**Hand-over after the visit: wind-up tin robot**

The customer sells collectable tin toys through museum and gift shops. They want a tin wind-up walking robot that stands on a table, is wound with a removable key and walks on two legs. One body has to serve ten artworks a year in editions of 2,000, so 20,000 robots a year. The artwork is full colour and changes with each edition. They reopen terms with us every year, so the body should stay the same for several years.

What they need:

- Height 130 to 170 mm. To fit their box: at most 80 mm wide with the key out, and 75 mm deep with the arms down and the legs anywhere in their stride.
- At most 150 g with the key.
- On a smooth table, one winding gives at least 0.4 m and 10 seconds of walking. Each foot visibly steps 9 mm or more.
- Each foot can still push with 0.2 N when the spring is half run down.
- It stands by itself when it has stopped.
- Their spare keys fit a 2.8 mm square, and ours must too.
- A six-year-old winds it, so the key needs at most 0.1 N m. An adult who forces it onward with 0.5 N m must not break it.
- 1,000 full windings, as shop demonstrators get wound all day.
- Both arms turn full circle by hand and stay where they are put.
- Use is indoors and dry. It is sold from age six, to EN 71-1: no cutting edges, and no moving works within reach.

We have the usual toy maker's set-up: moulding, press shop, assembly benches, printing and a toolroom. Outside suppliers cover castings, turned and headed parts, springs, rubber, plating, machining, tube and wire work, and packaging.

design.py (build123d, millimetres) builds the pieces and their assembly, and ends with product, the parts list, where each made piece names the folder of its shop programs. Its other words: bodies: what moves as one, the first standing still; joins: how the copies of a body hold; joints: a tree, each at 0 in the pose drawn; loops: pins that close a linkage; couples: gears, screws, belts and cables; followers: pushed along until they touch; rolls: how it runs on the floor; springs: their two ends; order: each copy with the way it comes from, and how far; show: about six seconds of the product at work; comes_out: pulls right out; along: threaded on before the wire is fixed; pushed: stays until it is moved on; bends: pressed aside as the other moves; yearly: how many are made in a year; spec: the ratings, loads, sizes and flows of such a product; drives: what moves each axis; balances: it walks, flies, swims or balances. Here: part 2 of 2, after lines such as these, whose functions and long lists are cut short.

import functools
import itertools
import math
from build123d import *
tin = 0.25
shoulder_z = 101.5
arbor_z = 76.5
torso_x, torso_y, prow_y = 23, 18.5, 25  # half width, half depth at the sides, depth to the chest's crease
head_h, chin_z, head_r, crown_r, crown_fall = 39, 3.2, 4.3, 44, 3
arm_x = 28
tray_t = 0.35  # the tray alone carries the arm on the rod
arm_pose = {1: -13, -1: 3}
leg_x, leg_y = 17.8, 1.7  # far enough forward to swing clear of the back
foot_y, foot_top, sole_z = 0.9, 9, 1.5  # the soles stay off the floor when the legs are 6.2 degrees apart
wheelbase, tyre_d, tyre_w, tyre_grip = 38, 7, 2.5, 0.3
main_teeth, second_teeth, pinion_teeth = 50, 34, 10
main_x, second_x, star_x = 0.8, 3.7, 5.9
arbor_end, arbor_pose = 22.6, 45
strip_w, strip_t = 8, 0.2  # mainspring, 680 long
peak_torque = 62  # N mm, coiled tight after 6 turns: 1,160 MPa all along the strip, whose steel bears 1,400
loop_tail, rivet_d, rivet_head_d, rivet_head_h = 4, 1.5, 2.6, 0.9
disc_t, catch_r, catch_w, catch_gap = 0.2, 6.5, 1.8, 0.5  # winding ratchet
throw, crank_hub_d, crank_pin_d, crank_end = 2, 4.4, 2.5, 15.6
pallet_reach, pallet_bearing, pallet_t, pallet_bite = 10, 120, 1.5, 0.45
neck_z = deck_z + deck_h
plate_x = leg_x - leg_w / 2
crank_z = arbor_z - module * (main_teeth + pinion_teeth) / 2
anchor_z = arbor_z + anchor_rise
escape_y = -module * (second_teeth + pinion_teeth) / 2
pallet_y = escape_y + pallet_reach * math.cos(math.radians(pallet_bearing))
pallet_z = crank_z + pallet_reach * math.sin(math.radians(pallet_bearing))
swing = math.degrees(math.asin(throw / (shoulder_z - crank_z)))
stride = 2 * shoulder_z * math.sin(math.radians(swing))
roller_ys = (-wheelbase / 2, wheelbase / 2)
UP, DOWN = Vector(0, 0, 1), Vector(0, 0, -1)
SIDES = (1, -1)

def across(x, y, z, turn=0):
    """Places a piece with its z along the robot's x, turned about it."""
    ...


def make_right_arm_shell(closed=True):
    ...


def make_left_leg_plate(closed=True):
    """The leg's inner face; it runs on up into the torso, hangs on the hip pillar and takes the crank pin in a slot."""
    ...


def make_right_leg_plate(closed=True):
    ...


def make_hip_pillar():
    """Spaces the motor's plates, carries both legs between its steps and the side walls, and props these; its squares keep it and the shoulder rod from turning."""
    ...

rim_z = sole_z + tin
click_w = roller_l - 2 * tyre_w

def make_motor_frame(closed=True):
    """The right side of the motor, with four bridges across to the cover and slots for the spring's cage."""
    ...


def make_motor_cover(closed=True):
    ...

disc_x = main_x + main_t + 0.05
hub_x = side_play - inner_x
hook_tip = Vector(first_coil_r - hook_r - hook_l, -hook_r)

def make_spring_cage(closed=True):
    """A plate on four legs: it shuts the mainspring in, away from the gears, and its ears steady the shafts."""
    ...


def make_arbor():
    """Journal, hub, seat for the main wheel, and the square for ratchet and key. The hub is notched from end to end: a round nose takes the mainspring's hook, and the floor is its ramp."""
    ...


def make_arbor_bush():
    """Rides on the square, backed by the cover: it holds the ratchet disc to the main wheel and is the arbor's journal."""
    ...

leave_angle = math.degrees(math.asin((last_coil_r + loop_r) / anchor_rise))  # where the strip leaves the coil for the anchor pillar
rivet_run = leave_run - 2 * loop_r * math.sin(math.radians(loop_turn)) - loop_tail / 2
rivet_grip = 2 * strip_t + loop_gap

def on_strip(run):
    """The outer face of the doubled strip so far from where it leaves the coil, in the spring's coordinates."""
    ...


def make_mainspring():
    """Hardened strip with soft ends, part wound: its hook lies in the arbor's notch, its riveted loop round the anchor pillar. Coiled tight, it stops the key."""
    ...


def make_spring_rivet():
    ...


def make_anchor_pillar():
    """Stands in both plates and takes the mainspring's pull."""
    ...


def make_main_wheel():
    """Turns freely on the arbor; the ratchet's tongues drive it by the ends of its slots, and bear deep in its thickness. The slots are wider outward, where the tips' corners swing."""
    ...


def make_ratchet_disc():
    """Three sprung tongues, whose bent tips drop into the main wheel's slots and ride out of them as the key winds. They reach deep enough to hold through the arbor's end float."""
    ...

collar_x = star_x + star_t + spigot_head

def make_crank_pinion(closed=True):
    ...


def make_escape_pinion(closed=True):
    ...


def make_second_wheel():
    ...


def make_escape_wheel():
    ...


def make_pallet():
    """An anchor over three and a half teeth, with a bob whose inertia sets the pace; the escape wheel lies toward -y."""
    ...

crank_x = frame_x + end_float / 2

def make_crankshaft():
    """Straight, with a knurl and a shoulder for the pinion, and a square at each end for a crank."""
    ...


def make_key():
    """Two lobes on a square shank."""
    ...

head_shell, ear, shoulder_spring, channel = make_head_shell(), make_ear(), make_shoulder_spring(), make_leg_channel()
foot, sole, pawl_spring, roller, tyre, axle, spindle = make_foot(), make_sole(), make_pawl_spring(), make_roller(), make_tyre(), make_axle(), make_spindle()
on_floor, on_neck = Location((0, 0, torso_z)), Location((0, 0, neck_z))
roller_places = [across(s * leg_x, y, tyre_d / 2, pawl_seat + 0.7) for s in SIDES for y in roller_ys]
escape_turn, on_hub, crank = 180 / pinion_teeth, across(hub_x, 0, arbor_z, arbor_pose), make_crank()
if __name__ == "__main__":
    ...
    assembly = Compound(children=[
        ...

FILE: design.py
        across(-arm_x - tray_t, 0, shoulder_z, arm_pose[-1]) * make_right_arm_shell(),  # Right arm shell-1
        Location((leg_x, leg_y, foot_top)) * make_left_leg_plate(),  # Left leg plate-1
        Location((-leg_x, leg_y, foot_top)) * make_right_leg_plate(),  # Right leg plate-1
        *[Location((s * leg_x, leg_y, foot_top), (0, 0, 90 - s * 90)) * channel for s in SIDES],  # Leg channel
        *[Location((s * leg_x, foot_y, rim_z)) * foot for s in SIDES],  # Foot
        *[Location((s * leg_x, foot_y, rim_z)) * sole for s in SIDES],  # Sole
        *[Location((s * leg_x, foot_y, foot_top - tin)) * pawl_spring for s in SIDES],  # Pawl spring
        *[place * roller for place in roller_places],  # Roller
        *[across(s * leg_x, y, tyre_d / 2) * axle for s in SIDES for y in roller_ys],  # Axle
        *[place * Pos(0, 0, z) * tyre for place in roller_places for z in (click_w / 2, -click_w / 2 - tyre_w)],  # Tyre
        on_floor * make_motor_frame(),  # Motor frame-1
        on_floor * make_motor_cover(),  # Motor cover-1
        across(0, 0, shoulder_z) * make_hip_pillar(),  # Hip pillar-1
        across(0, 0, arbor_z, arbor_pose) * make_arbor(),  # Arbor-1
        on_hub * make_mainspring(),  # Mainspring-1
        on_hub * on_strip(rivet_run).location * make_spring_rivet(),  # Spring rivet-1
        across(0, 0, anchor_z) * make_anchor_pillar(),  # Anchor pillar-1
        across(0, 0, arbor_z) * make_spring_cage(),  # Spring cage-1
        across(main_x, 0, arbor_z, 270) * make_main_wheel(),  # Main wheel-1
        across(disc_x, 0, arbor_z, arbor_pose) * make_ratchet_disc(),  # Ratchet disc-1
        across(disc_x + disc_t, 0, arbor_z, arbor_pose) * make_arbor_bush(),  # Arbor bush-1
        across(0, 0, crank_z) * make_crankshaft(),  # Crankshaft-1
        *[across(s * crank_x, 0, crank_z) * Rot(90 - s * 90, 0, 0) * crank for s in SIDES],  # Crank
        across(0, 0, crank_z) * make_crank_pinion(),  # Crank pinion-1
        across(second_x, 0, crank_z) * make_second_wheel(),  # Second wheel-1
        *[across(0, y, z) * spindle for y, z in ((escape_y, crank_z), (pallet_y, pallet_z))],  # Spindle
        across(0, escape_y, crank_z, escape_turn) * make_escape_pinion(),  # Escape pinion-1
        across(star_x, escape_y, crank_z, escape_turn) * make_escape_wheel(),  # Escape wheel-1
        across(collar_x - pallet_t, pallet_y, pallet_z, pallet_bearing - 90) * make_pallet(),  # Pallet-1
        across(0, 0, arbor_z) * make_key(),  # Key-1
    ])

TINPLATE, STEEL = "steel DC01", "zinc steel"  # the shells are printed flat, before they are cut, and the motor's sheet is plain steel
ORANGE, RED, BLACK, OCHRE = "#b4701a paint", "#b03a1e paint", "black paint", "#96701c paint"
X = [1, 0, 0]


def made(name, material, finish, **words):
    return {name: {"folder": name.lower().replace(" ", "_"), "material": material, "finish": finish, **words}}


def copies(name, *numbers):
    return [f"{name}-{k}" for k in numbers]


def put(*names, way=None, travel=30, **words):
    return {"put": list(names), **({"from": way, "travel": travel} if way else {}), **words}


def hinge(name, on, moves, x, y, z, **words):
    return {"name": name, "type": "hinge", "on": on, "moves": moves, "at": [x, y, z], "axis": X, **words}


LEFT, RIGHT, ABOVE, BELOW, BEHIND = [1, 0, 0], [-1, 0, 0], [0, 0, 1], [0, 0, -1], [0, 1, 0]
spring_tips = (on_strip(rivet_run - loop_tail / 2).origin, hook_tip + UP * strip_w / 2)
outer_end, inner_end = [list((across(hub_x, 0, arbor_z, arbor_pose) * Pos(tip)).position) for tip in spring_tips]
HANDS = ((1, "left", 1), (2, "right", -1))  # copy number, name and sign of each side
ROLLERS = [(2 * n - 1 + k, f"{hand} {end} roller", hand, s * leg_x, roller_ys[k]) for n, hand, s in HANDS for k, end in enumerate(("toe", "heel"))]


def leg_steps(n, hand, s):
    """Builds the rollers into a sole, then the foot onto a leg."""
    rollers = [{"group": f"roller {k}", "steps": [put(f"Roller-{k}"), put(f"Tyre-{2 * k - 1}", way=LEFT, travel=6), put(f"Tyre-{2 * k}", way=RIGHT, travel=6)]} for k in (2 * n - 1, 2 * n)]
    sole = [put(f"Sole-{n}"), *[put(f"@roller {k}", way=ABOVE, travel=10) for k in (2 * n - 1, 2 * n)], put(*copies("Axle", 2 * n - 1, 2 * n), way=LEFT, travel=22)]
    leg = [put(f"{hand.title()} leg plate-1"), put(f"Leg channel-{n}", way=[s, 0, 0], travel=12), put(f"Foot-{n}", way=BELOW, travel=8),
           put(f"Pawl spring-{n}", way=BELOW, travel=12), put(f"@{hand} sole", way=BELOW, travel=12)]
    return [*rollers, {"group": f"{hand} sole", "steps": sole}, {"group": f"{hand} leg", "steps": leg}]


product = {
    "name": "Tin wind-up walking robot",
    "yearly": 20000,
    "pieces": {
        **made("Chest", TINPLATE, BLACK, set=True),
        **made("Back", TINPLATE, BLACK, set=True),
        **made("Floor", TINPLATE, OCHRE),
        **made("Deck", TINPLATE, RED, set=True),
        **made("Head shell", TINPLATE, ORANGE, set=True),
        **made("Ear", TINPLATE, BLACK, set=True),
        **made("Left arm shell", TINPLATE, RED, set=True),
        **made("Right arm shell", TINPLATE, RED, set=True),
        **made("Left arm tray", TINPLATE, RED),
        **made("Right arm tray", TINPLATE, RED),
        **made("Shoulder rod", "cold-heading steel C10C", STEEL, set=True),
        **made("Shoulder spring", "stainless steel 304", "stainless steel"),
        **made("Leg channel", TINPLATE, ORANGE, set=True),
        **made("Left leg plate", TINPLATE, OCHRE, set=True),
        **made("Right leg plate", TINPLATE, OCHRE, set=True),
        **made("Hip pillar", "acetal (POM)", "white plastic"),
        **made("Foot", TINPLATE, BLACK, set=True),
        **made("Sole", TINPLATE, "tin"),
        **made("Pawl spring", "stainless spring steel 301", "stainless steel", flexible=True),
        **made("Roller", "acetal (POM)", "white plastic"),
        **made("Tyre", "rubber NR", "black rubber"),
        **made("Axle", "cold-heading steel C10C", STEEL, set=True),
        **made("Motor frame", TINPLATE, STEEL, set=True),
        **made("Motor cover", TINPLATE, STEEL, set=True),
        **made("Arbor", "cold-heading steel C10C", STEEL),
        **made("Arbor bush", "acetal (POM)", "white plastic"),
        **made("Mainspring", "spring steel", "blackened steel", flexible=True),
        "Spring rivet": {"bought": f"RIVET {rivet_d:g}x{rivet_grip:g}"},
        **made("Anchor pillar", "cold-heading steel C10C", STEEL),
        **made("Spring cage", TINPLATE, STEEL, set=True),
        **made("Ratchet disc", "spring steel", "blackened steel", flexible=True),
        **made("Main wheel", TINPLATE, STEEL),
        **made("Crankshaft", "cold-heading steel C10C", STEEL),
        **made("Crank", "zinc", "zinc"),
        **made("Crank pinion", "brass C260", "brass", set=True),
        **made("Second wheel", TINPLATE, STEEL),
        **made("Escape pinion", "brass C260", "brass", set=True),
        **made("Escape wheel", TINPLATE, STEEL),
        **made("Spindle", "cold-heading steel C10C", STEEL),
        **made("Pallet", TINPLATE, STEEL),
        **made("Key", "zinc", "zinc"),
    },
    "bodies": {
        "torso": ["Floor-1"],
        "arbor": ["Arbor-1", "Ratchet disc-1", "Arbor bush-1"],
        "key": ["Key-1"],
        "main wheel": ["Main wheel-1"],
        "crank": ["Crankshaft-1", "Crank-1", "Crank-2", "Crank pinion-1", "Second wheel-1"],
        "escape wheel": ["Spindle-1", "Escape pinion-1", "Escape wheel-1"],
        "pallet": ["Spindle-2", "Pallet-1"],
        **{f"{hand} arm": [f"{hand.title()} arm tray-1", f"{hand.title()} arm shell-1"] for _, hand, _ in HANDS},
        **{f"{hand} leg": [f"{hand.title()} leg plate-1", *[f"{name}-{n}" for name in ("Leg channel", "Foot", "Sole", "Pawl spring")], *copies("Axle", 2 * n - 1, 2 * n)] for n, hand, _ in HANDS},
        **{name: [f"Roller-{k}", *copies("Tyre", 2 * k - 1, 2 * k)] for k, name, *_ in ROLLERS},
    },
    "joins": [
        # The pinions' spigots are riveted and the axles' tails pinched; every other "stake" is a set of tabs folded over, and a leg's tabs clamp its foot too
        *[[a, b, "stake"] for a, b in (
            ("Chest-1", "Back-1"), ("Chest-1", "Floor-1"), ("Back-1", "Floor-1"), ("Deck-1", "Chest-1"),
            ("Motor frame-1", "Motor cover-1"), ("Motor frame-1", "Floor-1"), ("Motor cover-1", "Floor-1"), ("Spring cage-1", "Motor frame-1"),
            ("Crank pinion-1", "Second wheel-1"), ("Escape pinion-1", "Escape wheel-1"))],
        *[[f"Head shell-{n}", "Deck-1", "stake"] for n in (1, 2)],
        *[[f"Ear-{n}", f"Head shell-{k}", "stake"] for n in (1, 2) for k in (1, 2)],
        *[[a, b, "stake"] for n, hand, _ in HANDS for a, b in (
            (f"{hand.title()} arm shell-1", f"{hand.title()} arm tray-1"), (f"Leg channel-{n}", f"{hand.title()} leg plate-1"),
            (f"Leg channel-{n}", f"Pawl spring-{n}"), (f"{hand.title()} leg plate-1", f"Pawl spring-{n}"), (f"Foot-{n}", f"Sole-{n}"))],
        *[[f"Axle-{k}", f"Sole-{(k + 1) // 2}", "stake"] for k, *_ in ROLLERS],
        *[[a, b, "press"] for a, b in (
            ("Shoulder rod-1", "Hip pillar-1"), ("Arbor-1", "Arbor bush-1"), ("Crankshaft-1", "Crank-1"), ("Crankshaft-1", "Crank-2"),
            ("Crankshaft-1", "Crank pinion-1"), ("Spindle-1", "Escape pinion-1"), ("Spindle-2", "Pallet-1"))],
        *[[name, f"Roller-{k}", "press"] for k, *_ in ROLLERS for name in copies("Tyre", 2 * k - 1, 2 * k)],
    ],
    "joints": [
        # The ratchet lets "wind" turn clockwise only, and the spring ends both "wind" and "run" after 6 turns
        hinge("run", "torso", "main wheel", main_x, 0, arbor_z),
        hinge("wind", "main wheel", "arbor", main_x, 0, arbor_z),
        {"name": "key", "type": "slide", "on": "arbor", "moves": "key", "at": [arbor_end, 0, arbor_z], "axis": X, "range": [0, 22], "comes_out": True},
        hinge("crank", "torso", "crank", 0, 0, crank_z),
        hinge("escape", "torso", "escape wheel", 0, escape_y, crank_z),
        hinge("pallet", "torso", "pallet", 0, pallet_y, pallet_z, range=[-6.5, 6.5]),
        *[hinge(f"{hand} hip", "torso", f"{hand} leg", s * plate_x, 0, shoulder_z, range=[-swing, swing]) for _, hand, s in HANDS],
        hinge("left shoulder", "torso", "left arm", arm_x, 0, shoulder_z, after={"key": 22}, holds_by=["Shoulder rod-1", "Left arm tray-1"]),
        hinge("right shoulder", "torso", "right arm", -arm_x, 0, shoulder_z, holds_by=["Shoulder rod-1", "Right arm tray-1"]),
        # A pawl lets each roller turn forward only
        *[hinge(name, f"{hand} leg", name, x, y, tyre_d / 2) for _, name, hand, x, y in ROLLERS],
    ],
    "loops": [{"between": [f"{hand} leg", "crank"], "type": "slot", "at": [s * (plate_x + tin / 2), 0, crank_z + s * throw], "axis": X, "along": ABOVE} for _, hand, s in HANDS],
    "couples": [
        {"follows": "crank", "drive": "run", "ratio": -main_teeth / pinion_teeth, "between": ["Crank pinion-1", "Main wheel-1"]},
        {"follows": "escape", "drive": "crank", "ratio": -second_teeth / pinion_teeth, "between": ["Escape pinion-1", "Second wheel-1"]},
    ],
    "followers": [{"joint": "pallet", "between": ["Pallet-1", "Escape wheel-1"], "pushed": True}],
    "bends": [["Ratchet disc-1", "Main wheel-1"], *[[f"Pawl spring-{(k + 1) // 2}", f"Roller-{k}"] for k, *_ in ROLLERS]],
    "springs": [
        {"copy": "Mainspring-1", "from": ["torso", outer_end], "to": ["arbor", inner_end]},
        *[{"copy": f"Shoulder spring-{n}", "from": ["torso", [s * torso_x, 0, shoulder_z]], "to": [f"{hand} arm", [s * arm_x, 0, shoulder_z]]} for n, hand, s in HANDS],
    ],
    # The only supply is the wound mainspring: 10.4 N mm a turn, 1.2 J; 5 of its 6 turns are strong enough to walk, for about 0.5 m. There are no cables or boards.
    "drives": [{"joint": "run", "by": ["Mainspring-1", "Main wheel-1"], "rated": 0.03, "peak": peak_torque / 1000, "speed": 144, "brake": False}],
    # Each foot rolls only while it swings forward, and stands locked while the other passes it
    "rolls": {"along": [0, -1, 0], "wheels": [[name, f"Tyre-{2 * k}"] for k, name, *_ in ROLLERS]},
    "balances": True,  # it walks, rocking from heel to toe, but it also stands by itself
    "order": [
        {"group": "loop", "steps": [put("Mainspring-1"), put("Spring rivet-1", way=[0, math.cos(math.radians(leave_angle)), math.sin(math.radians(leave_angle))], travel=5)]},
        {"group": "arbor", "steps": [put("Arbor-1"), put("@loop", way=RIGHT, travel=12)]},
        {"group": "crank", "steps": [put("Crank pinion-1"), put("Second wheel-1", way=LEFT, travel=8), put("Crankshaft-1", way=RIGHT)]},
        {"group": "escape", "steps": [put("Escape pinion-1"), put("Escape wheel-1", way=LEFT, travel=6), put("Spindle-1", way=LEFT)]},
        {"group": "pallet", "steps": [put("Spindle-2"), put("Pallet-1", way=RIGHT, travel=20)]},
        {"group": "motor", "steps": [put("Motor frame-1"), *[put(name, way=LEFT, travel=35) for name in (
            "@arbor", "Anchor pillar-1", "Spring cage-1", "Main wheel-1", "Ratchet disc-1", "Arbor bush-1", "@crank", "@escape", "@pallet", "Hip pillar-1", "Motor cover-1")],
            put("Crank-1", way=LEFT, travel=6), put("Crank-2", way=RIGHT, travel=6)]},
        *[step for side in HANDS for step in leg_steps(*side)],
        {"group": "head", "steps": [put("Head shell-1"), put("Head shell-2", way=BEHIND, travel=10), put("Ear-1", way=LEFT, travel=6), put("Ear-2", way=RIGHT, travel=6)]},
        {"group": "crown", "steps": [put("Deck-1"), put("@head", way=ABOVE, travel=6)]},
        {"group": "shell", "steps": [put("Chest-1"), put("Back-1", way=BEHIND, travel=8), put("@crown", way=ABOVE, travel=8)]},
        put("Floor-1"),
        put("@motor", way=ABOVE, travel=8),
        put("@left leg", way=LEFT),
        put("@right leg", way=RIGHT),
        put("@shell", way=ABOVE, travel=55),
        {"group": "rod", "steps": [put("Shoulder rod-1"), put("Left arm tray-1", way=RIGHT, travel=65), put("Shoulder spring-1", way=RIGHT, travel=65)]},
        put("@rod", way=LEFT, travel=65),
        put("Shoulder spring-2", way=RIGHT, travel=12),
        put("Right arm tray-1", way=RIGHT, travel=12),
        put("Left arm shell-1", way=LEFT, travel=10),
        put("Right arm shell-1", way=RIGHT, travel=10),
        put("Key-1", way=LEFT, travel=25),
    ],
    "show": [
        {"move": {"wind": -360}, "seconds": 1.5},
        {"move": {"left shoulder": -60, "right shoulder": -80}, "seconds": 1},
        {"move": {"run": 360, "roll": round(2 * stride * main_teeth / pinion_teeth)}, "seconds": 3.5, "steady": True},
    ],
    "spec": {
        "size": [None, None, neck_z + head_h],
        "grams": 127,  # with the key; an estimate
        "work": [  # 0.2 N at each foot
            {"drive": "run", "by": "spring", "out": "crank", "travel": 360 * main_teeth / pinion_teeth, "newtons": 2.2, "rated": 30},
            *[{"drive": "run", "by": "spring", "out": f"{hand} hip", "travel": round(2 * swing), "newtons": 20, "rated": 30} for _, hand, _ in HANDS],
        ],
        "loads": [{"joint": "wind", "newton_metres": peak_torque / 1000}],
    },
}
